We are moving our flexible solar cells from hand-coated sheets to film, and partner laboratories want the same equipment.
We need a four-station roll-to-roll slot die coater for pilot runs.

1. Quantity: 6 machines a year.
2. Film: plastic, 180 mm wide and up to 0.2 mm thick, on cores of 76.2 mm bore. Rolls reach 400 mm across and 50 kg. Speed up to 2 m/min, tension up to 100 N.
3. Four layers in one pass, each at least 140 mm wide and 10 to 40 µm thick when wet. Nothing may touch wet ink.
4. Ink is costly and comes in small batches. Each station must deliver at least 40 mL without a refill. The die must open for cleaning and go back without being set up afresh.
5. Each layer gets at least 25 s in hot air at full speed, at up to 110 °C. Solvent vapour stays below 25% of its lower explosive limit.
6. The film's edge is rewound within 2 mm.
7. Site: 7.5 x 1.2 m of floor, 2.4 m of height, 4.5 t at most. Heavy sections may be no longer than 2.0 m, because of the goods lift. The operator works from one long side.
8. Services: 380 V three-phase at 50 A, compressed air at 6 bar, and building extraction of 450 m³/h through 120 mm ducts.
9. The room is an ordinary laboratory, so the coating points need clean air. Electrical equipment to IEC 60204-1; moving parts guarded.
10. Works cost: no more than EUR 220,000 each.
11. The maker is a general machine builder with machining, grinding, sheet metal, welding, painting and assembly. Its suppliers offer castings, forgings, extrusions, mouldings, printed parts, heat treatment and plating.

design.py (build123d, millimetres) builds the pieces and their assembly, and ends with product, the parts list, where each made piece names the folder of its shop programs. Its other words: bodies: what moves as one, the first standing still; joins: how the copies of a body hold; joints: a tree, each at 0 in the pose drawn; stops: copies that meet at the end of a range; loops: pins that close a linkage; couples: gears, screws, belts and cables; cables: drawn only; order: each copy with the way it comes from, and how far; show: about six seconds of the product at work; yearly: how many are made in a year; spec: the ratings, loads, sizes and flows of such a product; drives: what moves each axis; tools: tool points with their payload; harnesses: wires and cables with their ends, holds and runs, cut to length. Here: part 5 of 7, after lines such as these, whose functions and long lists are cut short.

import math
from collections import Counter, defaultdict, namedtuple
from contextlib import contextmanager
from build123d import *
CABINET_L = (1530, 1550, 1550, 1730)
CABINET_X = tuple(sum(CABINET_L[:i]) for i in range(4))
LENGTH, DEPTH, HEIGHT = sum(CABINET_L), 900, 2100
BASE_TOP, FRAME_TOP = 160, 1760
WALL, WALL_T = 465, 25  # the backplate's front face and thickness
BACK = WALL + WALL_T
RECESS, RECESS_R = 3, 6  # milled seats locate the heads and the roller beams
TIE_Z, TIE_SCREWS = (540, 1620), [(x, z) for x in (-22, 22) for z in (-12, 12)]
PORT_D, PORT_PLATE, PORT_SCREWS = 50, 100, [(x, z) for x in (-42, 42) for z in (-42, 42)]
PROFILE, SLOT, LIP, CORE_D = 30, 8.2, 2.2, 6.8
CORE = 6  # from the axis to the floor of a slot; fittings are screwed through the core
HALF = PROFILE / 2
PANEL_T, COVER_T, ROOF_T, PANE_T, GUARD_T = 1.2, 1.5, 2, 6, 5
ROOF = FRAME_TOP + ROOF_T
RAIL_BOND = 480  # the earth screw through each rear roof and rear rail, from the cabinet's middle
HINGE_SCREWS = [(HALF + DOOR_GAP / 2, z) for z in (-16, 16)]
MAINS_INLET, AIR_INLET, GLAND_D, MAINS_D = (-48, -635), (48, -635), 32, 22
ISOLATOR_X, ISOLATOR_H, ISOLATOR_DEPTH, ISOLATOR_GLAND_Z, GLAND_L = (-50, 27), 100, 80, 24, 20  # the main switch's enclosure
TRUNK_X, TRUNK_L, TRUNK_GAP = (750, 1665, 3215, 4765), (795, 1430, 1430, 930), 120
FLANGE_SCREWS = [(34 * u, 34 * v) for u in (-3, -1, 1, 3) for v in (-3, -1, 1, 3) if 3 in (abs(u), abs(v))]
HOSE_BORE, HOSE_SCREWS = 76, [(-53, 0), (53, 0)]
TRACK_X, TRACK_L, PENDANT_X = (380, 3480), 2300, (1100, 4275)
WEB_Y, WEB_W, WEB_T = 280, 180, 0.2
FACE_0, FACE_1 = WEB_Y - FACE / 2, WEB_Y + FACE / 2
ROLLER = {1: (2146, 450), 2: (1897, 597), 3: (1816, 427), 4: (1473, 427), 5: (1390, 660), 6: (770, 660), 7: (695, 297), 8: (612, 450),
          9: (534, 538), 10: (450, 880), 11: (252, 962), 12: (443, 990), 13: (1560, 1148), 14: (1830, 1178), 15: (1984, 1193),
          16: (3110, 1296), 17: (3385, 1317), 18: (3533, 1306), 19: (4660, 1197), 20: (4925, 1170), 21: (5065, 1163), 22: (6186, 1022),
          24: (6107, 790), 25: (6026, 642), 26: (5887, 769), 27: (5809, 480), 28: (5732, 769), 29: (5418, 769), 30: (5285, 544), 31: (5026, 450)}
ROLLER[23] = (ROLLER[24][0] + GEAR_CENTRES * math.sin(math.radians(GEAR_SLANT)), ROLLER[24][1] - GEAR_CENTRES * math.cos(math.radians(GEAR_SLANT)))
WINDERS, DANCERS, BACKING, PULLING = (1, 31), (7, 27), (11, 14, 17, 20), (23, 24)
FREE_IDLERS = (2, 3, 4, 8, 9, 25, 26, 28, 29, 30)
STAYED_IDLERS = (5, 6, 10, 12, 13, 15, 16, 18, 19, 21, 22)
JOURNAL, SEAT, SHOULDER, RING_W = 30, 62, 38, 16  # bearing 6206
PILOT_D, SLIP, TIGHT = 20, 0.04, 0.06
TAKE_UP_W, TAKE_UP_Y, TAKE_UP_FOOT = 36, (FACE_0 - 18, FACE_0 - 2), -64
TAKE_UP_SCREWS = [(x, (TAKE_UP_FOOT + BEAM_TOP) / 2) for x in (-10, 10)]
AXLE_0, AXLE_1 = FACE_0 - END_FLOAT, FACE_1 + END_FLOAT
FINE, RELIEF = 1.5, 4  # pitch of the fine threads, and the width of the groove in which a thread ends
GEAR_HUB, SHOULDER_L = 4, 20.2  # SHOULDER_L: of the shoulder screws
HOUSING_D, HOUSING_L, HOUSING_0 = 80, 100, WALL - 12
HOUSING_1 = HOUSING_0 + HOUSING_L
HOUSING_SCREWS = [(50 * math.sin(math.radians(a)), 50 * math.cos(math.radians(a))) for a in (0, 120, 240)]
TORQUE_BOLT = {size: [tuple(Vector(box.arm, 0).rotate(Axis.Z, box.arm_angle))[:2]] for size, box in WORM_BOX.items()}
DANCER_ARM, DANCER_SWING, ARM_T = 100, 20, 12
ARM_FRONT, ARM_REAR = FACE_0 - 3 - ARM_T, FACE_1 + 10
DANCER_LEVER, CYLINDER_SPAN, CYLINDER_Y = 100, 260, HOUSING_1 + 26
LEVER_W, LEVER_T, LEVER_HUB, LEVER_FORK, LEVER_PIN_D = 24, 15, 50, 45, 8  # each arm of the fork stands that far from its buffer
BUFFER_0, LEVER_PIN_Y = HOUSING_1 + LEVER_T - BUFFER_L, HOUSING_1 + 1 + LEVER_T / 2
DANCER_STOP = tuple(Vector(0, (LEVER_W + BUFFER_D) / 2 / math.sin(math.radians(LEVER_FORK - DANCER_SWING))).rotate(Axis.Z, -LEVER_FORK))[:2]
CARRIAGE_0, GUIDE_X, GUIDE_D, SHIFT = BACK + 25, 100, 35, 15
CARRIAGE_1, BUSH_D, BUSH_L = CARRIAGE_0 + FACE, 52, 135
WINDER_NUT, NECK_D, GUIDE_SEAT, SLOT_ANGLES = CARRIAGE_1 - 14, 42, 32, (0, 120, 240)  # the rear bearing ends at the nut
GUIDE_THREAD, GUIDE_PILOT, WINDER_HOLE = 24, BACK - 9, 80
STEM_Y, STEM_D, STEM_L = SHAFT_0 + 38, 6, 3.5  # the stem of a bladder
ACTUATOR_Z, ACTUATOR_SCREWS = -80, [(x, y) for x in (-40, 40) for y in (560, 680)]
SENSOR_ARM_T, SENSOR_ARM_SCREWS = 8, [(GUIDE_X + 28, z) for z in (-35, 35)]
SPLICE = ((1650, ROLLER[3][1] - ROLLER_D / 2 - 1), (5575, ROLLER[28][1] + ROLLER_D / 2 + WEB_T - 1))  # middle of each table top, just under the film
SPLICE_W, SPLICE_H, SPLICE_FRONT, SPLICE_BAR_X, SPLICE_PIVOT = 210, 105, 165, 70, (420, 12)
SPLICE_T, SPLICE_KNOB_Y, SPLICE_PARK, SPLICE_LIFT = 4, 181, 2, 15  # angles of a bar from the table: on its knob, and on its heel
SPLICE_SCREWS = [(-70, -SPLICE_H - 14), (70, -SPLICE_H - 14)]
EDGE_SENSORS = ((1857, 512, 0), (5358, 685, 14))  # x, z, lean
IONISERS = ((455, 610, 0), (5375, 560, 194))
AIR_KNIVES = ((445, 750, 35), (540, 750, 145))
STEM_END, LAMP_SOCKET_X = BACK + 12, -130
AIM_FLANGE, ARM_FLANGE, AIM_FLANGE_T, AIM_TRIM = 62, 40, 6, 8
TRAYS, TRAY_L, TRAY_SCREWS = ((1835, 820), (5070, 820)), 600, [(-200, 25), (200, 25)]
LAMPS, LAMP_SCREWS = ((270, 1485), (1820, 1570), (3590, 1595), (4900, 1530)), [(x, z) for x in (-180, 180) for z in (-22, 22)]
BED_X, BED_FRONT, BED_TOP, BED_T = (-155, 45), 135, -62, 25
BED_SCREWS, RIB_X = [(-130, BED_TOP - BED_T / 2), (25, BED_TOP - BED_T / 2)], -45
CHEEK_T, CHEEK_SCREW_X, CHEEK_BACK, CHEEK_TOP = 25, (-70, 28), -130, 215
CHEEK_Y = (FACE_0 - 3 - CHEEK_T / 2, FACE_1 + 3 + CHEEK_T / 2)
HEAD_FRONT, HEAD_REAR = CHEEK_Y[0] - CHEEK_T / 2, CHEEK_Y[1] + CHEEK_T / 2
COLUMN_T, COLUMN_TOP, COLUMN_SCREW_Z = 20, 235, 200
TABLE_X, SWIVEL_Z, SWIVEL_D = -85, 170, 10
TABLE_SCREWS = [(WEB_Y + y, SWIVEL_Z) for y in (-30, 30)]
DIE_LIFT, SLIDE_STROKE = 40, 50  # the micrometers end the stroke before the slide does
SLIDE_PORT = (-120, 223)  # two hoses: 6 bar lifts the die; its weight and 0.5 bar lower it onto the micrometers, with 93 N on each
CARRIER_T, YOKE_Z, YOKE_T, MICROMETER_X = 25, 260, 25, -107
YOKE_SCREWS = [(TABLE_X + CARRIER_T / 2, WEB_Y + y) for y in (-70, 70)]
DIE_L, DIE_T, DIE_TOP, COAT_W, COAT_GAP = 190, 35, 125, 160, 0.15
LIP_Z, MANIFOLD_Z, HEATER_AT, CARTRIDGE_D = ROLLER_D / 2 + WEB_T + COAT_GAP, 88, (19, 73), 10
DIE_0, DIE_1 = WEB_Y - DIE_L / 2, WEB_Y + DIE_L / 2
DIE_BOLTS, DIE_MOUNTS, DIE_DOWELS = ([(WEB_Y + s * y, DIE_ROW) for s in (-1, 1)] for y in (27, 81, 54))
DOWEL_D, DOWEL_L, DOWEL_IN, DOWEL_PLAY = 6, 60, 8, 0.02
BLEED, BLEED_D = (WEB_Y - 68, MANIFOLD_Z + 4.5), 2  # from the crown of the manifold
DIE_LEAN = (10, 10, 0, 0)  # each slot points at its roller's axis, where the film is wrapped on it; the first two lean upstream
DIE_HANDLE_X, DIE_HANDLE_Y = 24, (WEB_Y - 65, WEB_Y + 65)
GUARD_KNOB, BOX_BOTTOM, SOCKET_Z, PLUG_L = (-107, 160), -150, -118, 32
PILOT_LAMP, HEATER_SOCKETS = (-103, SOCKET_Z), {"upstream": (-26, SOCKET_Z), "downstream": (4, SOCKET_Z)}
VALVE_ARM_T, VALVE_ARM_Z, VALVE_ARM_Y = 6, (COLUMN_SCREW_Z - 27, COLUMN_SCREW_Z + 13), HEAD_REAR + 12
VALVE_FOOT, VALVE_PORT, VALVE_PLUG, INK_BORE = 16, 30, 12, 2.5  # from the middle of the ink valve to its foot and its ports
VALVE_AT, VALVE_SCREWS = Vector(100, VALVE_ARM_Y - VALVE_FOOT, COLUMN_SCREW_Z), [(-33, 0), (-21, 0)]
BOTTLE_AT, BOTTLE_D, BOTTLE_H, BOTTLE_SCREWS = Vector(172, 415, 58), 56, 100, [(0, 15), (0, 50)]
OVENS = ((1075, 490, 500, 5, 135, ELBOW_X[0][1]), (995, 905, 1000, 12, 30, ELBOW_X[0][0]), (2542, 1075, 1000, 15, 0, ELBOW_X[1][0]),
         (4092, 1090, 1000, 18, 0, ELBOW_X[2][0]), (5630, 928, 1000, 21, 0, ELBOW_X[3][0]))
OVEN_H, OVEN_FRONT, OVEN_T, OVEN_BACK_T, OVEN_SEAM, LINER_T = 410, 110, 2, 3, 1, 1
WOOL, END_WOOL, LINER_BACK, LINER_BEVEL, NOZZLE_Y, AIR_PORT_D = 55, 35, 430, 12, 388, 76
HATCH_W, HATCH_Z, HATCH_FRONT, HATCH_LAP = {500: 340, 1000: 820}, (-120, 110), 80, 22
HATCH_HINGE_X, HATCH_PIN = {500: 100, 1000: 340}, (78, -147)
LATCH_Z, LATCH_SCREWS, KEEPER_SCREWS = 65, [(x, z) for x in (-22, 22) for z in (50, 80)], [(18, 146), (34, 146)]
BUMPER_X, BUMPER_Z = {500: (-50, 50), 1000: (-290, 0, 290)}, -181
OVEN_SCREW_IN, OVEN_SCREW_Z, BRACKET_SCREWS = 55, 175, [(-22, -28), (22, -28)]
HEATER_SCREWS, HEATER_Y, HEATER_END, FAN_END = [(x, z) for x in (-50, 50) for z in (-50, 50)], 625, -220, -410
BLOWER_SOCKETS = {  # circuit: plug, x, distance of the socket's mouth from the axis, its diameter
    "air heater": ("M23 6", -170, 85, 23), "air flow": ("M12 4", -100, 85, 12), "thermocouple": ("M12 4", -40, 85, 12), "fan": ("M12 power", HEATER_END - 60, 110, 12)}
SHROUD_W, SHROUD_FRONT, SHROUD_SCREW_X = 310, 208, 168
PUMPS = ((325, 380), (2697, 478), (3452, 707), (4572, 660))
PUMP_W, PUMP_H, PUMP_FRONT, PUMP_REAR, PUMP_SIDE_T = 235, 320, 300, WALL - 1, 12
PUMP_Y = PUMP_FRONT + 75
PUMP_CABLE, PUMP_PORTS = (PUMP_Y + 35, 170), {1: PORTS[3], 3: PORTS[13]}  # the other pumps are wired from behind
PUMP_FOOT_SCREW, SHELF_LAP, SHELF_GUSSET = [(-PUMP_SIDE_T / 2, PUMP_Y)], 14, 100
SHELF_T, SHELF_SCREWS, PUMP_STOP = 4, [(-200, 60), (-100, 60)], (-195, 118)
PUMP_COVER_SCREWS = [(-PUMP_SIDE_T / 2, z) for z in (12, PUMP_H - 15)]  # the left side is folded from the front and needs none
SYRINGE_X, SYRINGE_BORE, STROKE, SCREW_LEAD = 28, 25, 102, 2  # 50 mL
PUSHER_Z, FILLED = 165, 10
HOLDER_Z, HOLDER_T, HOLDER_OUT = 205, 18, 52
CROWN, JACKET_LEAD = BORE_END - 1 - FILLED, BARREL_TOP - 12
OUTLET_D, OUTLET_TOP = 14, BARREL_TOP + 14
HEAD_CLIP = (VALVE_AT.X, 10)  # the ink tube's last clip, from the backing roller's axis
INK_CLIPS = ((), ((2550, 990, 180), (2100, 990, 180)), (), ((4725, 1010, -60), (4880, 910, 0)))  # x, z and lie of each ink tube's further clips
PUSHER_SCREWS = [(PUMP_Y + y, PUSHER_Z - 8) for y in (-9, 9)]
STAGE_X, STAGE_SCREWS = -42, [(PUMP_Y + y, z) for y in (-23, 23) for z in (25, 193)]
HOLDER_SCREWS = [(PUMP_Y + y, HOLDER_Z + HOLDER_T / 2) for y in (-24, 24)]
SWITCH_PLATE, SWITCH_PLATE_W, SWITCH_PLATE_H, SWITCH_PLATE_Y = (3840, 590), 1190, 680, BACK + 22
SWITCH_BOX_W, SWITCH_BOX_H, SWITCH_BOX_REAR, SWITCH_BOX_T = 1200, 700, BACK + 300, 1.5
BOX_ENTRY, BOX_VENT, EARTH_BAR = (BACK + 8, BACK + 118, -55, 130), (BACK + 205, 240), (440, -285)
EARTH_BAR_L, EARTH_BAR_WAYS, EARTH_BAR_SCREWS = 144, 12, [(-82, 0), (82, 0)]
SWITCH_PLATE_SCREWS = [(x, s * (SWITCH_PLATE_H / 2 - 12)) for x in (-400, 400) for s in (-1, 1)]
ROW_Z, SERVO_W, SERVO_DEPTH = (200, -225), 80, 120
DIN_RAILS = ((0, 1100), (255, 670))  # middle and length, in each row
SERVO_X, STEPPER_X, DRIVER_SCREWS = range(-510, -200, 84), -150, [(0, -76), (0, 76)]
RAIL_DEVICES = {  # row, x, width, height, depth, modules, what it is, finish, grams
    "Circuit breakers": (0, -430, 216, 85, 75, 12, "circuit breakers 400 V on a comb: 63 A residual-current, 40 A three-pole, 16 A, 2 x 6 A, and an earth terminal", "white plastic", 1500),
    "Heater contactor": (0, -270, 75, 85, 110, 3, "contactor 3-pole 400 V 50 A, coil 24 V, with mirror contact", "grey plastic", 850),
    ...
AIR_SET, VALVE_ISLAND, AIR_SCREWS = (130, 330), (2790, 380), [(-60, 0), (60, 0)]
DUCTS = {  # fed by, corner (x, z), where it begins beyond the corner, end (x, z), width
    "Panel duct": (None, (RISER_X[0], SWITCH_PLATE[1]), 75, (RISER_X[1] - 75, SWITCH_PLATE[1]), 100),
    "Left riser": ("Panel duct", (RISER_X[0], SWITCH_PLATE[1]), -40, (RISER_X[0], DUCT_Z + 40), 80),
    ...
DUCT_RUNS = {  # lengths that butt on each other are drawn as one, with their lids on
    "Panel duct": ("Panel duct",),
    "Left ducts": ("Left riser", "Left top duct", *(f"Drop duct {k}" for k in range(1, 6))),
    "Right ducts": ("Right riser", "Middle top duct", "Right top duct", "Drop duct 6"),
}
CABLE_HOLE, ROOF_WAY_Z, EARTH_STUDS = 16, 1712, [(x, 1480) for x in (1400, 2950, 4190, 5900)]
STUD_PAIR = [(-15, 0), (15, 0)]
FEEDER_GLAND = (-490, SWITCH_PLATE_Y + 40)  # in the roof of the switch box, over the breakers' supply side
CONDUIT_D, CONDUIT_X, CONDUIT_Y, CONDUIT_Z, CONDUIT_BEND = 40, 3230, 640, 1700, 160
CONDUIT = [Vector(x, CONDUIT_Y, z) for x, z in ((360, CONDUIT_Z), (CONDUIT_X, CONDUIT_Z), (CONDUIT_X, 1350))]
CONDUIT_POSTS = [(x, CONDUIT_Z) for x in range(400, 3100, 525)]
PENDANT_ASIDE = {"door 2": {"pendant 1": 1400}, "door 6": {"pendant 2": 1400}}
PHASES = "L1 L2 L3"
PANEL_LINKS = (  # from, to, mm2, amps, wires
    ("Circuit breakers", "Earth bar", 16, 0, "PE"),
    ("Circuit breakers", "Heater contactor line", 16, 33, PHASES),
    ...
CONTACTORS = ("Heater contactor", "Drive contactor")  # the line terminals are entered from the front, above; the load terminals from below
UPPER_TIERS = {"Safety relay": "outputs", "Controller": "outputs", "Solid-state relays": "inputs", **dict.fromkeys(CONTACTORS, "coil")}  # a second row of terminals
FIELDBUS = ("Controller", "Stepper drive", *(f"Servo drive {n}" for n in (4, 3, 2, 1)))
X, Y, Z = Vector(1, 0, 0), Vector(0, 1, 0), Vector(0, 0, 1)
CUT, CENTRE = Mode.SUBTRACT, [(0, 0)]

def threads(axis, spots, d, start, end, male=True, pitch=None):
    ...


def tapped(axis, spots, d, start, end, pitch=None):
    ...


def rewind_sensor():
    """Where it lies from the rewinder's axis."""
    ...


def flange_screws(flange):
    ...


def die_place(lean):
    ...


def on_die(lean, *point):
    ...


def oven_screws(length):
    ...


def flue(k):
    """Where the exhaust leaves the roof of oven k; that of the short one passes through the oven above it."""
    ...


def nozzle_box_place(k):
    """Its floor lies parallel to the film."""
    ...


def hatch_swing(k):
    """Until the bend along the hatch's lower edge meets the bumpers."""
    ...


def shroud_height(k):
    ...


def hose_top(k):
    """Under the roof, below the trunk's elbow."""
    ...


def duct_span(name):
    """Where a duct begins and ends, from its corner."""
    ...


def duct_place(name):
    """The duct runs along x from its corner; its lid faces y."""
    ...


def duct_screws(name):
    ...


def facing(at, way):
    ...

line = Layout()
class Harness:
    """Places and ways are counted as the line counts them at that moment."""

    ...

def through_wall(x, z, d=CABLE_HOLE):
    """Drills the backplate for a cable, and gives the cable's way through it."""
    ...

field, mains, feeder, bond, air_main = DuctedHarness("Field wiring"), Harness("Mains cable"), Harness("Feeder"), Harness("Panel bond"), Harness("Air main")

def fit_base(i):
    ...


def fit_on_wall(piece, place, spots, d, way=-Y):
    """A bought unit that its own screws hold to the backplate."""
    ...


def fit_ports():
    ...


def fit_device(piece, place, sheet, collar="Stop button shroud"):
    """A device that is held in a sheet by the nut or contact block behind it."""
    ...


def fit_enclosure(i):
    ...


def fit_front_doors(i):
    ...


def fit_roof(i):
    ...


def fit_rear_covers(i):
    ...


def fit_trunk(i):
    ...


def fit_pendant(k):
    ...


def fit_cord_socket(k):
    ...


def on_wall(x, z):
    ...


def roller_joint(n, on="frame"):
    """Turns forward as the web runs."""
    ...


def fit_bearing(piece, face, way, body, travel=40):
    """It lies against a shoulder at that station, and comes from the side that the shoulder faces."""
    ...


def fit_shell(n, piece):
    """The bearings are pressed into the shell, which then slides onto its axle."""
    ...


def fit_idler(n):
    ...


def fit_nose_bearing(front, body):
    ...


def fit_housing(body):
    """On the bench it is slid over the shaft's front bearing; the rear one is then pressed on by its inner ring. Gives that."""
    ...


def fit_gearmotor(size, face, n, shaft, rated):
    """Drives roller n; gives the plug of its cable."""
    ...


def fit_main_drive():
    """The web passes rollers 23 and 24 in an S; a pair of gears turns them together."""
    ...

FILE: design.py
def fit_dancer(k):
    n, name = DANCERS[k], f"dancer {k + 1}"
    (x, z), fork, stop = ROLLER[n], Rot(0, LEVER_FORK, 0), Pos(DANCER_STOP[0], 0, DANCER_STOP[1])
    with on_wall(x - DANCER_ARM, z):
        line.joint(name, "hinge", (0, WALL, 0), Y, range=[-DANCER_SWING, DANCER_SWING])
        with line.moving(name):
            with line.aside(name, -Y, 130):
                shaft = line.put("Dancer shaft", fork)
                bearings = fit_bearing("Bearing 6206", HOUSING_0, Y, name, 130), fit_housing(name)
                line.join("press", shaft, *bearings, line.put("Dancer rear arm", Pos(0, ARM_REAR, 0), -Y, 240))
                line.put("Dancer tail rod", Pos(-DANCER_ARM, 0, 0), -Y)
                with line.at(Pos(DANCER_ARM, 0, 0)):
                    line.put("Dancer axle", way=-Y)
                    fit_shell(n, "Dancer shell")
                line.put("Dancer front arm", Pos(0, ARM_FRONT, 0), -Y)
                line.put_all("Arm cap", [Pos(s * DANCER_ARM, ARM_FRONT, 0) for s in (-1, 1)], -Y)
            with line.moving("frame"):
                line.screws("Cap", 8, 25, -Y, HOUSING_SCREWS, HOUSING_0, onward=([0, 0, -10], [0, -WALL, 0]))
            line.put("Hub cap", Pos(0, ARM_FRONT, 0), -Y)
            lever = line.put("Dancer lever", Pos(0, HOUSING_1 + 1, 0) * fork, Y)
            line.join("press", line.put("Lever pin", fork * Pos(0, LEVER_PIN_Y, -LEVER_HUB / 2), -Z.rotate(Axis.Y, LEVER_FORK), LEVER_HUB + 5), shaft, lever)
        line.drill([DANCER_STOP], 12, BACK - 20, BACK)
        post, buffer = line.put("Dancer stop", stop, Y), line.put("Dancer buffer", stop, Y)
        line.join("press", post, buffer)  # stretched over the post's head
        for s in (-1, 1):
            line.stop(name, s * DANCER_SWING, lever, buffer)
        with line.at(Pos(-CYLINDER_SPAN, 0, DANCER_LEVER)):
            line.drill(CENTRE, 12, BACK - 20, BACK)
            line.put("Cylinder post", way=Y)
            barrel, rod = f"dancer cylinder {k + 1}", f"dancer rod {k + 1}"
            cylinder = line.put_unit({"Dancer cylinder barrel": barrel, "Dancer cylinder rod": rod}, Pos(0, CYLINDER_Y, 0), Y)
            for reach, body in ((0, "frame"), (CYLINDER_SPAN, name)):
                line.put("Shoulder screw", facing((reach, CYLINDER_Y - 10 + SHOULDER_L, 0), Y), Y, body=body)
            line.joint(barrel, "hinge", (0, CYLINDER_Y, 0), Y)
            line.joint(rod, "slide", (100, CYLINDER_Y, 0), X, barrel, range=[-40, 40])
            tie = field.tie(name + " tie", (50, BACK, 230), 7.5)
            field.run(field.air(field.end(barrel, cylinder[0], "fitting", (30, CYLINDER_Y, 15), Z), 4, 2.5), tie)
            field.run(field.feed(field.end(name, cylinder[0], "M8 3", (70, CYLINDER_Y, 15), Z), "analogue"), tie)
            line.loops.append({"between": [rod, name], "at": line.point(CYLINDER_SPAN, CYLINDER_Y, 0), "axis": [0, 1, 0]})
        line.drive(name, cylinder, 24, 29, 60)  # 25 bore at 5 and 6 bar on the lever


def fit_air_shaft():
    """Each bladder is slid along its slot and pushed down into its drilling; gives the shaft and its strips."""
    shaft, slots = line.put("Air shaft"), [Rot(0, angle, 0) for angle in SLOT_ANGLES]
    line.join("press", shaft, line.put("Shaft collar", way=Y, travel=450))
    for slot in slots:
        line.join("glue", shaft, line.put("Bladder", slot, path=[line.way((slot * Pos(0, 0, STEM_L + 0.2)).position), [0, -285, 0]]))
    strips = line.put_all("Grip strip", slots, -Y, 285)
    line.put("Shaft nose", way=-Y)
    line.put("Shaft valve", way=-Y, travel=45)
    return shaft, strips


def fit_winder(k):
    """The whole winder rides on two bars; the edge guide's actuator shifts it across the web."""
    n = WINDERS[k]
    name, shift = f"roller {n}", ("unwind shift", "rewind shift")[k]
    guides = [Pos(s * GUIDE_X, 0, 0) for s in (-1, 1)]
    with on_wall(*ROLLER[n]):
        line.drill(CENTRE, WINDER_HOLE)
        for d, start in ((GUIDE_THREAD, WALL), (GUIDE_SEAT, GUIDE_PILOT)):
            line.drill([(-GUIDE_X, 0), (GUIDE_X, 0)], d, start)
        line.drill([(0, ACTUATOR_Z)], 10, BACK - 20, BACK)
        line.put_all("Guide bar", guides, Y)
        line.joint(shift, "slide", (0, CARRIAGE_0, 0), Y, range=[-SHIFT, SHIFT])
        roller_joint(n, shift)
        with line.moving(name), line.aside("winder", Y, 400):
            shaft, strips = fit_air_shaft()
            line.join("press", shaft, fit_nose_bearing(CARRIAGE_0, name))
            with line.moving(shift), line.aside("carriage", Y, 380):
                carriage = line.put("Winder carriage")
                line.join("press", carriage, *line.put_all("Linear bush", [guide * Pos(0, CARRIAGE_0, 0) for guide in guides], -Y, 170))
                actuator = line.put_unit({"Guide actuator rod": "frame", "Guide actuator case": shift}, Location(), -Z)
            line.join("press", shaft, fit_bearing("Bearing 6206", WINDER_NUT - RING_W, Y, name, 170))
            line.put("Lock nut", Pos(0, WINDER_NUT, 0), Y, 150)
        line.drive(shift, actuator, 600, 900, 20)
        for end in (-SHIFT, SHIFT):
            line.stop(shift, end, *actuator)
        with line.moving(name):
            roll = line.put(("Supply roll", "Coated roll")[k], way=-Y, travel=310)
            line.join("rests", strips[0], roll)  # air at 6 bar presses all three strips into the core, for 85 N m
        with line.moving(shift):
            motor = fit_gearmotor(50, CARRIAGE_1, n, shaft, 45)
        side = 2 * k - 1  # toward the duct
        field.run(motor, field.tie(motor + " tie", (side * 150, BACK, 650), 8.1))
        plug = field.feed(field.end(shift, actuator[1], "M12 4", (side * 28, CARRIAGE_0 + 70, ACTUATOR_Z - 10), X * side), "axis bus")
        field.run(plug, (side * 175, CARRIAGE_0 + 60, ACTUATOR_Z), field.tie(shift + " tie", (side * 150, BACK, 90), 6.2))


def round_post(aside):
    """The way out of the cabinet for what stands behind a corner post."""
    return [[0, -40, 0], [aside, 0, 0], [0, -WALL, 0]]


def fit_splice_table(k):
    (y, z), park = SPLICE_PIVOT, math.radians(SPLICE_PARK)
    parked = Pos(0, y, z) * Rot(-SPLICE_PARK, 0, 0) * Pos(0, -y, -z)
    tip = z - (z + (y - SPLICE_KNOB_Y - 1) * math.sin(park)) / math.cos(park)
    with on_wall(*SPLICE[k]):
        with line.aside("splice table", path=[[0, -WALL, 0]] if k else round_post(18)):
            table = line.put("Splice table")
            line.join("weld", table, line.put("Splice pivot block", way=Z))
            for s, letter in ((-1, "a"), (1, "b")):
                name = f"splice bar {k + 1}{letter}"
                with line.moving(name), line.at(Pos(s * SPLICE_BAR_X, 0, 0) * parked):
                    bar = line.put("Splice bar", way=Z)
                    knob = line.put("Splice knob", Pos(0, SPLICE_KNOB_Y, tip), Z)
                line.put("Shoulder screw", facing((s * (SPLICE_BAR_X + SHOULDER_L / 2), *SPLICE_PIVOT), X * s), X * s)
                line.joint(name, "hinge", (s * SPLICE_BAR_X, *SPLICE_PIVOT), -X, range=[0, SPLICE_LIFT - SPLICE_PARK])  # the knob stays as set
                line.stop(name, 0, knob, table)
                line.stop(name, SPLICE_LIFT - SPLICE_PARK, bar, table)
        line.drill(SPLICE_SCREWS, 8)
        line.screws("Cap", 8, 16, -Y, SPLICE_SCREWS, WALL - SPLICE_T)


def fit_web_devices():
    """Cables and air reach them through their stems."""
    for piece, places, circuit in (("Edge sensor", EDGE_SENSORS[:1], "analogue"), ("Static eliminator", IONISERS, "24 V"), ("Air knife", AIR_KNIVES, None)):
        for x, z, lean in places:
            with line.at(Pos(x, 0, z) * Rot(0, lean, 0)):
                line.drill(CENTRE, 13)
                device = fit_on_wall(piece, Location(), flange_screws(AIM_FLANGE), 4)
            end = field.end(device.lower().replace("-", " "), device, "M12 4" if circuit else "fitting", (x, STEM_END, z), Y)
            field.branch(field.feed(end, circuit) if circuit else field.air(end), (x, BACK + 90, z + 30))
    for x, z in TRAYS:
        with on_wall(x, z):
            line.put("Drip tray", path=round_post(30))
            line.drill(TRAY_SCREWS, 6, WALL, WALL + 20)
            line.screws("Button", 6, 12, -Y, TRAY_SCREWS, WALL - 2)


def fit_rewind_sensor():
    """Its stem reaches through the backplate to the arm on the rewinder's carriage."""
    (x, z), rear = rewind_sensor(), CARRIAGE_1 + SENSOR_ARM_T
    with on_wall(*ROLLER[WINDERS[1]]), line.moving("rewind shift"):
        line.put("Sensor arm", way=Y)
        line.screws("Cap", 8, 25, Y, SENSOR_ARM_SCREWS, rear)
        line.drill([(x, z)], ARM_FLANGE + 4)
        sensor = line.put("Rewind edge sensor", Pos(x, 0, z) * Rot(0, EDGE_SENSORS[1][2], 0), -Y, 290)
        plug = field.feed(field.end("edge sensor 2", sensor, "M12 4", (x, rear + 12, z), Y, exit=[-1, 0, 0]), "moving analogue")
        field.run(plug, (x - 100, 690, z - 15), (x - 115, 600, z - 60), field.tie(plug + " tie", (x - 60, BACK, z - 15), 5.2))


def fit_lamp(i):
    """Its socket reaches through the backplate."""
    with on_wall(*LAMPS[i]):
        line.drill([(LAMP_SOCKET_X, 0)], 13)
        plug = field.end(f"work lamp {i + 1}", fit_on_wall("Work lamp", Pos(0, WALL, 0), LAMP_SCREWS, 4), "M12 4", (LAMP_SOCKET_X, STEM_END, 0), Y)
        field.branch(field.feed(plug, "24 V"), (LAMP_SOCKET_X, BACK + 100, 20))


def fit_box_device(piece, name, x, z, *circuits):
    """Its cables run under the bed and through the backplate."""
    device = line.put(piece, Pos(x, BED_FRONT, z), -Y)
    field.branch(field.feed(field.end(name, device, "solder", (x, BED_FRONT + 20, z), Y, X, pitch=2.8), *circuits), *through_wall(x, z))
    return device


def fit_slot_die():
    """Built on the bench; gives its heaters."""
    with line.aside("slot die", X, 60):
        halves = [line.put("Die upstream half")]
        line.join("press", halves[0], *line.put_all("Dowel", [facing((DOWEL_IN - DOWEL_L, y, z), X) for y, z in DIE_DOWELS], -X, 50))
        line.put("Die shim", way=X)
        halves.append(line.put("Die manifold half", way=X))
        line.screws("Cap", 8, 55, X, DIE_BOLTS, DIE_T)
        heaters = line.put_all("Cartridge heater", [Pos(s * HEATER_AT[0], 0, HEATER_AT[1]) for s in (-1, 1)], -Y, DIE_L)
        for half, heater in zip(halves, heaters):
            line.join("press", half, heater)  # a push fit that tightens when hot
        line.put("Feed fitting", Pos(DIE_T, WEB_Y, MANIFOLD_Z), X)
        line.put("Bleed valve", Pos(DIE_T, *BLEED), X)
        line.put_all("Die handle", [Pos(0, y, DIE_TOP) for y in DIE_HANDLE_Y], Z)
        line.put("Die insulator", way=-X)
    line.screws("Cap", 8, 100, X, DIE_MOUNTS, DIE_T)
    return heaters

def fit_head(k):
    n = BACKING[k]
    name, lift, valve, underside = f"roller {n}", f"die lift {k + 1}", f"ink valve {k + 1}", BED_TOP - BED_T
    with on_wall(*ROLLER[n]):
        with line.aside("coating head", -Y, 120):
            bed = line.put("Head bed")
            line.join("weld", bed, line.put("Head rib", Pos(RIB_X, 0, 0), -Z))
            with line.aside("backing roller", Z, 40):
                roller, cheeks = line.put("Backing roller", body=name), []
                for piece, way, y in (("Front cheek", -Y, FACE_0 - 3), ("Rear cheek", Y, FACE_1 + 3)):
                    line.join("press", roller, line.put("Bearing 6205", facing((0, y, 0), way), way, 200, body=name))
                    cheeks.append(line.put(piece, way=way, travel=200))
            line.screws("Cap", 8, 40, -Z, [(x, CHEEK_Y[1]) for x in CHEEK_SCREW_X], underside)
            line.put("Terminal box", way=-Z)
            line.screws("Cap", 8, 100, -Z, [(x, CHEEK_Y[0]) for x in CHEEK_SCREW_X], BOX_BOTTOM)
            fit_box_device("Pilot lamp", f"pilot lamp {k + 1}", *PILOT_LAMP, "lamp")
            sockets = [fit_box_device("Heater socket", f"{side} socket {k + 1}", x, z, "die heater", "thermocouple") for side, (x, z) in HEATER_SOCKETS.items()]
            encoder, hub = line.put_unit({"Encoder case": None, "Encoder hub": name}, Pos(0, HEAD_FRONT, 0), -Y, 50)
            line.join("press", roller, hub)  # clamped by its ring
            end = field.end(f"encoder {k + 1}", encoder, "M8 4", (12, HEAD_FRONT - 75, -23), -Z)
            field.branch(field.feed(end, "encoder"), (25, HEAD_FRONT - 70, BOX_BOTTOM - 15), *through_wall(25, BOX_BOTTOM - 25))
            line.put("Head column", way=-X)
            line.screws("Cap", 8, 35, -X, [(CHEEK_Y[0], COLUMN_SCREW_Z)], CHEEK_BACK - COLUMN_T)
            with line.aside("ink valve", Y, 60):
                line.put("Valve arm")
                tap = line.put_unit({"Three-way valve": None, "Valve plug": valve}, Pos(VALVE_AT), -Y)
            line.screws("Cap", 8, 40, -X, [(CHEEK_Y[1], COLUMN_SCREW_Z)], CHEEK_BACK - COLUMN_T - VALVE_ARM_T)
            slide = line.put_unit({"Air slide body": None, "Air slide table": lift}, Location(), X, 20)
            ports = field.end(lift, slide[0], "fitting", (SLIDE_PORT[0], WEB_Y + 46, SLIDE_PORT[1]), Y, X, pitch=11)
            field.branch(field.air(ports, 4, 2.5, hoses=2), *through_wall(*SLIDE_PORT))
            with line.moving(lift):
                line.put("Leaning die carrier" if DIE_LEAN[k] else "Die carrier", way=X)
                line.screws("Cap", 8, 35, X, TABLE_SCREWS, TABLE_X + CARRIER_T)
                line.put("Micrometer yoke", way=Z, travel=50)
                line.screws("Cap", 8, 40, Z, YOKE_SCREWS, YOKE_Z + YOKE_T)
                micrometers = line.put_all("Micrometer head", [Pos(MICROMETER_X, y, 0) for y in CHEEK_Y], Z, 75)
                with line.at(die_place(DIE_LEAN[k])):
                    heaters = fit_slot_die()
            line.put("Gap gauge", way=X)
            line.put("Die guard", way=-Y)
            line.put("Guard knob", Pos(GUARD_KNOB[0], HEAD_FRONT - GUARD_T, GUARD_KNOB[1]), -Y)
        wire_die(k, heaters, sockets)
        line.drill(BED_SCREWS, 11)
        line.drill(CENTRE, 26)
        line.drill(TORQUE_BOLT[30], 8, BACK - 20, BACK)
        line.recess(BED_X[0] - RECESS_R, BED_X[1] + RECESS_R, underside, BED_TOP + 5)
        line.screws("Cap", 10, 45, Y, BED_SCREWS, BACK)
        roller_joint(n)
        field.branch(fit_gearmotor(30, BACK, n, roller, 9), (-30, BACK + 40, 250))
        line.joint(lift, "slide", (TABLE_X, WEB_Y, 150), Z, range=[0, DIE_LIFT])
        line.stop(lift, 0, micrometers[0], cheeks[0])
        line.stop(lift, DIE_LIFT, *slide)
        line.drive(lift, slide, 310, 375, 50, brake=True)  # two bores of 20 at 5 and 6 bar; the end lock holds the raised die when the air is dumped
        line.quarter_turn(valve, VALVE_AT, -Y, tap)
        fit_on_wall("Ink bottle", Pos(BOTTLE_AT), BOTTLE_SCREWS, 4)


def wire_die(k, heaters, sockets):
    """Each heater's sleeved lead hangs past the encoder to its plug on the terminal box. The thermocouple's pair is type K alloy all the way to the controller."""
    for side, heater, socket, (name, (u, v)) in zip((-1, 1), heaters, sockets, HEATER_SOCKETS.items()):
        lead, (x, y, z) = Harness(f"Die lead {k + 1} {name}"), on_die(DIE_LEAN[k], side * HEATER_AT[0], DIE_0 - 5, HEATER_AT[1])
        plug = lead.end("plug", socket, "mould", (u, BED_FRONT - PLUG_L, v), -Y)
        tail = lead.end(name + " heater", heater, "lead", (x, y, z), -Y)
        lead.cable(plug, tail, "3x0.75 white silicone flex cable", 2.2, "L N PE")
        lead.cable(plug, tail, "2x0.25 screened silicone flex type K compensating cable", 0, "K+ K-")
        lead.run(tail, (x - 10, 115, z), (11 * side - 60, 85, 15), (11 * side - 50, 53, -70), plug, cover="white sleeve")


def lay_ink_tubes(k, after):
    """From the syringe, behind the web along adhesive clips on the backplate, to the valve; from there in a loop to the die, which lifts."""
    (x, z), (u, v), n = ROLLER[BACKING[k]], PUMPS[k], k + 1
    supply, feed, suction, valve = Harness(f"Ink tube {n}"), Harness(f"Die tube {n}"), Harness(f"Suction tube {n}"), f"Three-way valve-{n}"
    syringe = supply.end(f"syringe {n}", f"Syringe barrel-{n}", "fitting", (u + SYRINGE_X, PUMP_Y, v + OUTLET_TOP), Z)
    clips = [supply.hold(f"ink clip {n}{letter}", (p, WALL - 2, q), X.rotate(Axis.Y, -lie), by="glue", on=f"Backplate {n}-1")
             for letter, (p, q, lie) in zip("abc", (*INK_CLIPS[k], (x + HEAD_CLIP[0], z + HEAD_CLIP[1], 90)))]
    with on_wall(x, z):
        inlet = supply.end("valve inlet", valve, "fitting", VALVE_AT - Z * VALVE_PORT, -Z)
        outlet = feed.end("valve outlet", valve, "fitting", VALVE_AT + Z * VALVE_PORT, Z)
        die = feed.end("die", f"Feed fitting-{n}", "fitting", on_die(DIE_LEAN[k], DIE_T + 16, WEB_Y, MANIFOLD_Z), on_die(DIE_LEAN[k], *X))
        port = suction.end("valve port", valve, "fitting", VALVE_AT + X * VALVE_PORT, X)
        bottle = suction.end("bottle", f"Ink bottle-{n}", "fitting", BOTTLE_AT + Z * BOTTLE_H, Z)
        suction.run(port, VALVE_AT + (85, 0, 10), bottle)
        supply.run(syringe, *clips, inlet)
        feed.run(outlet, VALVE_AT + (5, -45, 85), (VALVE_AT.X + 15, WEB_Y + 10, 170), die)
    for tube, ends in ((supply, (syringe, inlet)), (feed, (outlet, die)), (suction, (port, bottle))):
        tube.hose(*ends, "PTFE", 4, INK_BORE)
        tube.parts["after"] = f"Gearmotor 030 case-{n}" if tube is suction else after


def fit_pump(k):
    name, screw = f"pump {k + 1}", f"pump screw {k + 1}"
    syringe = Pos(SYRINGE_X, PUMP_Y, 0)
    with on_wall(*PUMPS[k]):
        with line.aside(name, -Y, 40):
            line.put("Pump face plate")
            body, lead, nut = line.put_unit({"Pump stage body": None, "Pump lead screw": screw, "Pump stage nut": name}, Location(), -X)
            with line.moving(name):
                line.put("Pusher", way=X)
                line.screws("Cap", 5, 70, X, PUSHER_SCREWS, SYRINGE_X + 16)
                line.put("Syringe piston", syringe, Z)
                line.put("Piston seal", syringe * Pos(0, 0, CROWN - 4.8), Z, 10)
            with line.aside("syringe", Z, 125):
                line.put("Syringe holder")
                line.join("press", line.put("Syringe barrel", syringe, Z), line.put("Syringe jacket", syringe, Z, 160))  # stretched on
            line.screws("Cap", 5, 60, X, HOLDER_SCREWS, HOLDER_OUT)
            line.put("Pump shelf", way=-Z, travel=100)
            line.screws("Cap", 6, 16, -Z, PUMP_FOOT_SCREW, -SHELF_T)
        line.drill(SHELF_SCREWS, 8, WALL, WALL + 20)
        mounted, _ = line.screws("Cap", 8, 16, -Y, SHELF_SCREWS, WALL - SHELF_T)
        line.joint(name, "slide", (STAGE_X, PUMP_Y, PUSHER_Z), Z, range=[FILLED - STROKE, FILLED])
        line.joint(screw, "hinge", (STAGE_X, PUMP_Y, PUSHER_Z), Z)
        line.couples.append({"follows": screw, "drive": name, "ratio": 360 / SCREW_LEAD, "between": [lead, nut], "unit": True})
        for end in (FILLED - STROKE, FILLED):
            line.stop(name, end, nut, body)
        line.drive(name, (body, lead), 800, 1100, 2.1)  # 60 mL/min
        jacket = field.end(f"jacket {k + 1}", f"Syringe jacket-{k + 1}", "M8 3", (-5, PUMP_Y, JACKET_LEAD), -X, after=mounted)
        field.branch(field.feed(jacket, "24 V"), (-130, PUMP_Y + 5, JACKET_LEAD), *through_wall(-185, JACKET_LEAD + 20))
    lay_ink_tubes(k, mounted)


def fit_pump_cover(k):
    with on_wall(*PUMPS[k]):
        with line.aside("pump cover", -Y, 170):
            line.put("Pump cover")
            contacts = fit_device("Stop button", Pos(PUMP_STOP[0], PUMP_FRONT, PUMP_STOP[1]), COVER_T, "Stop button disc")
        line.screws("Button", 4, 10, -Y, PUMP_COVER_SCREWS, PUMP_FRONT)
        wire_pump(k, f"Pump stage body-{k + 1}", contacts)


def wire_pump(k, stage, contacts):
    """Its three cables leave together: through the side to an entry plate, or straight through the backplate."""
    name, (y, z) = f"pump {k + 1}", PUMP_CABLE
    motor = field.feed(field.end(name + " motor", stage, "JST VH 4", (STAGE_X - 28, PUMP_Y, 235), -X, Y, fitted_in_place=True), "stepper")
    limits = field.feed(field.end(name + " limits", stage, "JST XH 4", (STAGE_X - 30, PUMP_Y + 15, 185), -X, Y, fitted_in_place=True), "limits")
    stop = field.feed(field.end(name + " stop", contacts, "M8 4", (PUMP_STOP[0] + 15, PUMP_FRONT + 30, PUMP_STOP[1]), X, fitted_in_place=True), "safety")
    if k in PUMP_PORTS:
        u, v = (port - pump for port, pump in zip(PUMP_PORTS[k], PUMPS[k]))
        gland = field.hold(name + " gland", (u, WALL - 3, v), Y, by=f"Pierced entry plate-{list(PUMP_PORTS).index(k) + 1}")
        field.branch(field.hold(name, (30 - PUMP_W, y, z), -X), (-PUMP_W - 50, y, z), (u, y - 20, v), gland, (u + 20, BACK + 50, v), (u + 300, BACK + 40, v + 180))
    else:
        field.branch(field.hold(name, (-165, WALL - 15, 285), Y), through_wall(-165, 285)[1])
    for end in (motor, limits, stop):
        field.run(end, name)


def fit_oven(k):
    x, z, length, _, lie, _ = OVENS[k]
    hatch, latch, fan = f"oven hatch {k}", f"oven latch {k}", f"fan {k}"
    kind = ("Short oven", "First oven", "Oven", "Oven", "Last oven")[k]
    slope = ("Short", "First", "Rising", "Falling", "Last")[k]

    def sized(piece):
        return piece if k else "Short " + piece.lower()

    with on_wall(x, z + OVEN_H / 2):
        for u, _ in oven_screws(length):
            fit_on_wall("Oven bracket", Pos(u, WALL, -OVEN_H / 2), BRACKET_SCREWS, 8)
        with line.aside("oven", *((Z, 70) if k == 1 else (-Y, 120))):
            case = line.put(kind + " case")
            line.put(sized("Front lagging"), way=Y, travel=360)
            with line.aside("liner", Y, 360):
                liner = line.put(kind + " liner")
                with line.aside("nozzles", X, length):
                    plate = line.put(slope + " nozzle plate")
                    if k:
                        line.join("weld", plate, line.put("Nozzle box", nozzle_box_place(k), Z, OVEN_H))
                line.join("weld", liner, case, plate)
            line.put(slope + " oven lagging", way=Y, travel=360)
            line.join("weld", case, line.put(slope + " oven back", way=Y, travel=360))
            line.join("glue", case, line.put(sized("Hatch seal"), way=-Y))
            with line.aside("hatch", -Y, 40), line.moving(hatch):
                pan = line.put(sized("Hatch"))
                line.put(sized("Hatch lagging"), way=Y)
                line.join("weld", pan, line.put(sized("Hatch liner"), way=Y))
                lock = line.put_unit({"Latch base": None, "Latch lever": latch}, Location(), -Y)
            for s in (-1, 1):
                hinge = line.put_unit({"Hatch hinge knuckle": None, "Hatch hinge strap": hatch}, Pos(s * HATCH_HINGE_X[length], 0, 0), -Y)
            line.put("Latch keeper", way=-Y)
            bumpers = line.put_all("Tall hatch bumper" if k == 1 else "Hatch bumper", [Pos(u, OVEN_FRONT, BUMPER_Z) for u in BUMPER_X[length]], -Y)
        line.drill(oven_screws(length), 7)
        line.screws("Cap", 6, 35, Y, oven_screws(length), BACK)
        doors = [f"door {2 * max(k, 1) - j}" for j in (1, 0)]
        after = {**PENDANT_ASIDE.get(doors[1], {}), **dict.fromkeys(doors, 90), latch: 90}
        line.joint(hatch, "hinge", (0, *HATCH_PIN), X, range=[0, hatch_swing(k)], after=after, holds_by=hinge)
        line.stop(hatch, hatch_swing(k), pan, bumpers[0])
        line.quarter_turn(latch, (0, HATCH_FRONT - 16, LATCH_Z), Y, lock, hatch)
        (u, v), = flue(k)
        if k:
            with line.at(Pos(u, 0, OVEN_H / 2)):
                spots = [(s * SHROUD_SCREW_X, shroud_height(k) / 2) for s in (-1, 1)]
                line.put(f"Flue shroud {k}", way=-Y)
                line.drill(spots, 6, WALL, WALL + 20)
                line.screws("Button", 6, 12, -Y, spots, WALL - PANEL_T)
        line.put(f"Flue pipe {k}", Pos(u, v, OVEN_H / 2 - WOOL), Z, 70)
        line.drill(CENTRE, AIR_PORT_D + 8)
        with line.at(Rot(0, lie, 0)):
            line.drill(HEATER_SCREWS, 8, BACK - 20, BACK)
            heater, impeller = ("Air heater", "Fan impeller") if k else ("Small air heater", "Small heater impeller")
            blower = line.put_unit({heater: None, impeller: fan}, Location(), Y, 120)
            line.joint(fan, "hinge", (HEATER_END - 80, HEATER_Y, 0), X)
            line.drive(fan, blower, 0.2, 0.3, 15000)
            up = Z if lie < 90 else -Z
            for circuit, (plug, station, reach, _) in BLOWER_SOCKETS.items():
                axis = Vector(station, HEATER_Y, 0)
                field.branch(field.feed(field.end(f"{circuit} {k}", blower[0], plug, axis + up * reach, up, keyed="coding"), circuit), axis + up * 180)
            line.join("press", blower[0], line.put(f"Air hose {k}", Rot(0, -lie, 0) * Pos(hose_top(k)), -X, 30))  # the cuff is stretched on


def fit_ducts(run):
    for name in DUCT_RUNS[run]:
        with line.at(duct_place(name)):
            line.drill(duct_screws(name), 4, BACK - 20, BACK)
    line.put(run, way=Y, travel=25)


def fit_feeder():
    """A sheathed cable in a steel conduit, from the main switch to the breakers."""
    start, corner, end = CONDUIT
    line.drill(CONDUIT_POSTS, 8, BACK - 20, BACK)
    conduit = line.put("Feeder conduit", way=Y, travel=25)
    inlet = feeder.hold("conduit inlet", start - X * GLAND_L / 2, X, by=conduit)
    outlet = feeder.hold("conduit outlet", end - Z * GLAND_L / 2, -Z, by=conduit)
    bend = [corner + (Z.rotate(Axis.Y, angle) - X - Z) * CONDUIT_BEND for angle in (0, 30, 60, 90)]
    feeder.run("switched side", start + (-130, -20, -190), inlet, *bend, outlet, "box gland", "breakers")
    feeder.cable("switched side", "breakers", "5x16 cable", 43, PHASES + " N PE", d=MAINS_D)


def fit_switchgear():
    def terminals(name, copy, row, x, width, height, tier=40):
        """Its terminals look toward the duct between the rows."""
        out = Z if row else -Z
        widths[name] = width
        field.branch(field.end(name, copy, "ferrule", Vector(x, SWITCH_PLATE_Y + tier, ROW_Z[row]) + out * height / 2, out, X))

    widths = {}
    with on_wall(*SWITCH_PLATE):
        box = line.put("Switch box", way=Y)
        feeder.hold("box gland", (*FEEDER_GLAND, (SWITCH_BOX_H + GLAND_L) / 2), -Z, by=box)
        fan = field.end("box fan", box, "ferrule", (SWITCH_BOX_W / 2 - 3, BOX_VENT[0], BOX_VENT[1] - 60), -X, Y, pitch=5)
        field.branch(field.feed(fan, "24 V"), (SWITCH_BOX_W / 2 - 60, BOX_VENT[0] - 40, 60))
        with line.aside("switch plate", Y, SWITCH_BOX_REAR - BACK):
            line.put("Switch plate")
            rails = [line.put(f"DIN rail {length}", Pos(x, SWITCH_PLATE_Y, z), Y) for (x, length), z in zip(DIN_RAILS, ROW_Z)]
            servos = line.put("Servo drive", Pos(0, SWITCH_PLATE_Y, ROW_Z[1]), Y)
            terminals("Servo supply", servos, 1, SERVO_X[-1], 45, 140, 50)
            for n, x in enumerate(SERVO_X, 1):
                name, face = f"Servo drive {n}", Vector(x, SWITCH_PLATE_Y + SERVO_DEPTH, ROW_Z[1] + 40)
                widths[name] = SERVO_W
                field.branch(field.end(name, servos, "ferrule", face, Y, X), face + (0, 70, 70), cover="ties")
            terminals("Stepper drive", line.put("Stepper drive", Pos(STEPPER_X, SWITCH_PLATE_Y, ROW_Z[1]), Y), 1, STEPPER_X, 100, 140)
            for piece, (row, x, width, height, depth, *_) in RAIL_DEVICES.items():
                device = line.put(piece, Pos(x, SWITCH_PLATE_Y, ROW_Z[row]), Y)
                line.join("snap", rails[row], device)
                terminals(piece, device, row, x, width, height)
                if piece in UPPER_TIERS:
                    terminals(f"{piece} {UPPER_TIERS[piece]}", device, row, x, width, height, 65)
                if piece in CONTACTORS:
                    top, widths[piece + " line"] = Vector(x, SWITCH_PLATE_Y + depth - 15, ROW_Z[row] + height / 2 - 13), width
                    field.branch(field.end(piece + " line", device, "ferrule", top, Y, X), top + (0, 80, -60), cover="ties")
                if piece == "Circuit breakers":
                    feeder.end("breakers", device, "ferrule", (*FEEDER_GLAND, ROW_Z[row] + height / 2), Z, X, pitch=18)
            face, widths["Earth bar"] = Vector(EARTH_BAR[0], SWITCH_PLATE_Y, EARTH_BAR[1]), EARTH_BAR_L
            field.branch(field.end("Earth bar", line.put("Earth bar", Pos(face), Y), "ferrule", face + 20 * Y, Y, X), face + (-20, 150, 90), face + (-70, 110, 220), cover="ties")
        line.drill(SWITCH_PLATE_SCREWS, 6, BACK - 20, BACK)
        line.screws("Button", 6, 12, Y, SWITCH_PLATE_SCREWS, BACK + SWITCH_BOX_T + 2)
    line.put("Panel duct", way=Y)
    return widths


def fit_earth(i):
    """From the earth bar to the backplate, and on to the rear roof and the rail that the rear covers are screwed to."""
    (x, z), rail, link = EARTH_STUDS[i], CABINET_X[i] + CABINET_L[i] / 2 + RAIL_BOND, Harness(f"Rear bond {i + 1}")
    far, near = sorted((x + u for u, _ in STUD_PAIR), reverse=rail < x)
    studs = fit_on_wall("Earth stud", Pos(x, BACK, z), STUD_PAIR, 6, Y)
    field.branch(field.end(f"earth {i + 1}", studs, "ring M6", (far, BACK + 10, z), Z, Y))
    screw = link.parts["after"] = line.put("Earth screw", Pos(rail, DEPTH - HALF, ROOF), Z, 50)
    start = link.end(f"rear bond {i + 1}", studs, "ring M6", (near, BACK + 10, z), X if near > far else -X, Y)
    end = link.end("rail", screw, "ring M5", (rail, DEPTH - HALF, FRAME_TOP - PROFILE), -Y, -Z)
    link.run(start, (rail, BACK + 180, z + 30), end)
    link.wires(start, end, 10, 0, "PE")


def fit_air():
    """From the air set to the valve island, which serves the die lifts, dancers and air knives."""
    with line.at(Pos(AIR_SET[0], BACK, AIR_SET[1])):
        unit = fit_on_wall("Air set", Location(), AIR_SCREWS, 6, Y)
        air_main.end("air set inlet", unit, "fitting", (-24, 62, 0), Y)
        field.branch(field.end("air set outlet", unit, "fitting", (-24, 36, 25), Z))
        field.branch(field.feed(field.end("dump valve", unit, "M12 4", (24, 62, -55), Y), "dump valve"), (24, 150, 0), (-20, 110, 200))
    with line.at(Pos(VALVE_ISLAND[0], BACK, VALVE_ISLAND[1])):
        island = fit_on_wall("Valve island", Location(), AIR_SCREWS, 6, Y)
        field.branch(field.end("valve supply", island, "fitting", (-30, 45, 76), Z))
        field.branch(field.feed(field.end("valve coils", island, "M12 4", (-48, 45, 22), -X), "axis bus"), (-130, 45, 70))
        field.branch(field.end("valve outlets", island, "fitting", (0, 70, 0), Y, Z, pitch=13), (0, 190, 30), (-60, 150, 300), cover="spiral")
    field.hose("air set outlet", "valve supply", "PU", 8, 5.5)


def wire_switch_plate(widths):
    """The links from device to device; then all is laid in the ducts."""
    for link in PANEL_LINKS:
        field.wires(*link)
    for start, end in zip(FIELDBUS, FIELDBUS[1:]):
        field.cable(start, end, "2x0.25 screened cable", 0, "D+ D-", "fieldbus")
    for name, width in widths.items():
        field.parts["ends"][name]["pitch"] = math.floor(10 * width / field.pins[name]) / 10
    for name in ("Drive contactor", "Drive contactor line"):  # L and N take the outer poles
        field.parts["ends"][name]["pitch"] = 2 * widths[name] / 3
    field.lay(field.gather(), "Panel duct")


def fit_web():
    line.put("Web", in_place="threaded")


def fit_line():
    """The whole machine, in the order of its assembly."""
    def fit_each(numbers, *fits):
        for fit in fits:
            for number in numbers:
                fit(number)

    cabinets, pendants = range(len(CABINET_L)), range(len(PENDANT_X))
    fit_each(cabinets, fit_base, fit_lamp, fit_head, fit_pump)
    fit_each(sorted(FREE_IDLERS + STAYED_IDLERS), fit_idler)
    fit_each(range(len(WINDERS)), fit_dancer, fit_winder, fit_splice_table)
    fit_each(("Left ducts", "Right ducts"), fit_ducts)
    fit_each(range(len(OVENS)), fit_oven)
    for fit in (fit_feeder, fit_ports, fit_main_drive, fit_web_devices, fit_rewind_sensor, fit_air, fit_web):
        fit()
    terminal_widths = fit_switchgear()
    fit_each(cabinets, fit_enclosure, fit_roof, fit_earth, fit_trunk)
    fit_each(pendants, fit_cord_socket)
    for harness in (field, mains, feeder, air_main):
        harness.parts["after"] = line.order[-1]["put"][0]
    line.put("Switch box lid", Pos(SWITCH_PLATE[0], 0, SWITCH_PLATE[1]), Y)
    fit_each(cabinets, fit_pump_cover, fit_front_doors, fit_rear_covers)
    fit_each(pendants, fit_pendant)
    wire_switch_plate(terminal_widths)


fit_line()

# ---------------------------------------------------------------- pieces
STEEL, SHEET, STAINLESS, SHAFT_STEEL = "mild steel S235", "steel DC01", "stainless steel 304", "steel C45"
ALUMINIUM, EXTRUSION = "aluminium 6061-T6", "aluminium 6063-T6"
BLUE, WHITE, GREY, BLACK, SILVER = "#5873c4 paint", "#eeeef3 paint", "#a9aab4 paint", "#23242b paint", "aluminium"
SLOT_STRIPS = "black anodised"
DOOR_HINGE = "profile hinge 52 x 56 with four countersunk screws M6"
AIM_THREADS = threads(Y, flange_screws(AIM_FLANGE), 4, WALL, WALL + 8)
HEATER_THREADS = threads(Y, HEATER_SCREWS, 8, BACK, BACK - 14)
DANCER_ROD_THREADS = tapped(Y, CENTRE, 10, ARM_FRONT + ARM_T, ARM_FRONT + 36) + threads(Y, CENTRE, 16, ARM_REAR + 3, ARM_REAR + ARM_T, pitch=FINE)
TAKE_UP_THREADS = threads(Y, CENTRE, 10, AXLE_0, FACE_0 + 18) + threads(Y, TAKE_UP_SCREWS, 5, TAKE_UP_Y[1], TAKE_UP_Y[1] + 12)
BUTTON_THREAD = threads(Y, CENTRE, 22, 0, 20, pitch=1.5)
DAMPER = "butterfly damper 120 with friction quadrant and four screws M4"
TRUNK_JOINT = "flexible duct connector 180 x 180 x 120 with flanges and screws M3"
TRUNK_JOINT_THREADS = [thread for s in (-1, 1) for thread in threads(X, FLANGE_SCREWS, 3, s * TRUNK_GAP / 2, s * (TRUNK_GAP / 2 + 5))]
TRACK = "linear guide track 28 x 2300 with runner and screws M5"
PENDANT = "touch-screen pendant 10 inch, 24 V 12 W"
BIG_GEARMOTOR = "servo motor 230 V 400 W with worm gearbox 050, 60:1, hollow shaft 25 with shrink disc, torque arm with bush and bolt M8"
SMALL_GEARMOTOR = "servo motor 230 V 100 W with worm gearbox 030, 60:1, hollow shaft 14 with shrink disc, torque arm with bush and bolt M8"
DANCER_CYLINDER = "low-friction air cylinder ISO 6432 25 x 80 with rod eye and stroke sensor"
ACTUATOR = "edge guide actuator 24 V 30 W, ball screw, 600 N, stroke 30"
AIR_SLIDE = "air slide table, two cylinders 20 x 50, crossed-roller guide, centring pin, exhaust throttles, adjustable shock absorber, spring-set end lock at the top"
ENCODER = "hollow-shaft encoder 24 V, 5000 lines, with clamping ring and flange"
HATCH_HINGE = "oven strap hinge 160, a torque hinge with its friction set to 5 N m, with screws M5"  # a long hatch weighs on the pair with 8.9 N m at most
HATCH_LATCH = "oven cam latch with lever and screws M5"
DIE_STEEL, WALL_GREY, FILM, WOUND_FILM = "stainless steel 17-4PH", "#b4b4be paint", "clear", "#c9cfd6 plastic"
LAGGING = "foil-faced mineral wool slabs, 110 kg/m3, edges sealed with foil, cut for "
GASKET = "foam glazing strip 10 thick for slot 8, joined to a frame for "
SPONGE = "silicone sponge strip 8 x 4, to 200 C, joined to a frame for "
AIR_HEATER = ("lagged air heater 380 V {} W with finned elements, centrifugal fan with EC motor 230 V 70 W set to {} m3/h, chamber thermocouple, flow switch, suction switch, limiter and thermal cut-out; "
              "power socket M23 of 6 poles, 630 V, and separate sockets M12 for fan, switches and thermocouple (type K contacts)")
AIR_HOSE, HOSE_THREADS = "flexible air duct 80 with a cuff, a flange and screws M4, for ", threads(Z, HOSE_SCREWS, 4, 0, ROOF_T)
BUTTON_NUT = tapped(Y, CENTRE, 22, 0, 22, 1.5)
BOX_THREAD = threads(Y, CENTRE, 16, 0, 20, pitch=1)
AIR_THREADS = threads(Y, AIR_SCREWS, 6, 0, -12)
SWITCH_BOX = "steel wall enclosure 1200 x 700 x 300, IP54, with a gland M32, two foam cable entries, inlet filter and filter fan 24 V 8 W, 100 m3/h"
INK_VALVE = "three-way valve for tube 4, bore 2.5, PTFE plug with hand lever, foot with screws M4"
STAGE = "lead screw stage, lead 2, stroke 102, with stepper motor NEMA 23 24 V 2 A and two optical limit sensors"


def hinge_threads(side):
    return threads(Y, [(side * x, z) for x, z in HINGE_SCREWS], 6, HALF - CORE, HALF + CORE)


def nut_thread(nut):
    return threads(Y, CENTRE, JOURNAL, nut + 1, nut + 11, pitch=FINE)


def axle_threads(collar):
    return tapped(Y, CENTRE, 10, AXLE_0, FACE_0 + 24) + threads(Y, CENTRE, PILOT_D, collar + RELIEF, BACK, pitch=FINE)

def plate_threads(i):
    """The tapped holes of a backplate that take made pieces: idler axles, guide bars, and the dancers' posts and stops."""
    def own(spots):
        return [(x - CABINET_X[i], z) for x, z in spots if 0 < x - CABINET_X[i] < CABINET_L[i]]

    axles, stayed = (own(ROLLER[n] for n in idlers) for idlers in (FREE_IDLERS, STAYED_IDLERS))
    bars = own((ROLLER[n][0] + s * GUIDE_X, ROLLER[n][1]) for n in WINDERS for s in (-1, 1))
    posts = own((ROLLER[n][0] - DANCER_ARM - CYLINDER_SPAN, ROLLER[n][1] + DANCER_LEVER) for n in DANCERS)
    stops = own((ROLLER[n][0] - DANCER_ARM + DANCER_STOP[0], ROLLER[n][1] + DANCER_STOP[1]) for n in DANCERS)
    return (tapped(Y, axles, PILOT_D, WALL, BACK, FINE) + tapped(Y, stayed, PILOT_D, WALL + RECESS, BACK, FINE)
            + tapped(Y, bars, GUIDE_THREAD, GUIDE_PILOT, WALL, FINE) + tapped(Y, posts + stops, 12, BACK, BACK - 20))


def made(material, finish, threads=None, **more):
    return {"material": material, "finish": finish, **({"threads": threads} if threads else {}), **more}


def duct_entry(run):
    sizes = [(DUCTS[name][4], duct_span(name)[1] - duct_span(name)[0]) for name in DUCT_RUNS[run]]
    screws = [(duct_place(name) * Pos(u, 0, v)).position for name in DUCT_RUNS[run] for u, v in duct_screws(name)]
    return bought("slotted wiring duct with snap-on lid and screws M4, cut to " + ", ".join(f"{width} x {length}" for width, length in sizes), "grey plastic",
                  sum(width * length for width, length in sizes) // 75, [thread for x, y, z in screws for thread in threads(Y, [(x, z)], 4, y, y - 6)])


def bought(name, finish, grams, threads=None, **more):
    return {"bought": name, "finish": finish, "grams": grams, **({"threads": threads} if threads else {}), **more}


PIECES = {
    # Bases and backplates
    "Base beam 1530": made(STEEL, BLUE),
    "Base beam 1550": made(STEEL, BLUE),
    "Base beam 1730": made(STEEL, BLUE),
    "Base end beam": made(STEEL, BLUE),
    "Base cross beam": made(STEEL, BLUE),
    "Foot pad": made(STEEL, BLUE),
    "Levelling foot": bought("levelling foot M16 x 100, 90 across, 15 kN", "chrome", 650, threads(Z, CENTRE, 16, 56, 145)),
    "Coupling lug": made(STEEL, BLUE),
    "Tapped coupling lug": made(STEEL, BLUE),
    "Deck 1530": made(STEEL, GREY),
    "Deck 1550": made(STEEL, GREY),
    "Deck 1730": made(STEEL, GREY),
    "Brace": made(STEEL, GREY),
    "Backplate 1": made(STEEL, WALL_GREY, plate_threads(0)),
    "Backplate 2": made(STEEL, WALL_GREY, plate_threads(1)),
    "Backplate 3": made(STEEL, WALL_GREY, plate_threads(2)),
    "Backplate 4": made(STEEL, WALL_GREY, plate_threads(3)),
    "Tie plate": bought("joining plate 80 x 48 x 8 with four screws M8", "zinc steel", 290, threads(Y, TIE_SCREWS, 8, 0, 14)),
    "Cable entry plate": bought("membrane cable entry plate 100 x 100 with four screws M4", "#b9bac4 plastic", 60, threads(Y, PORT_SCREWS, 4, 0, 8)),
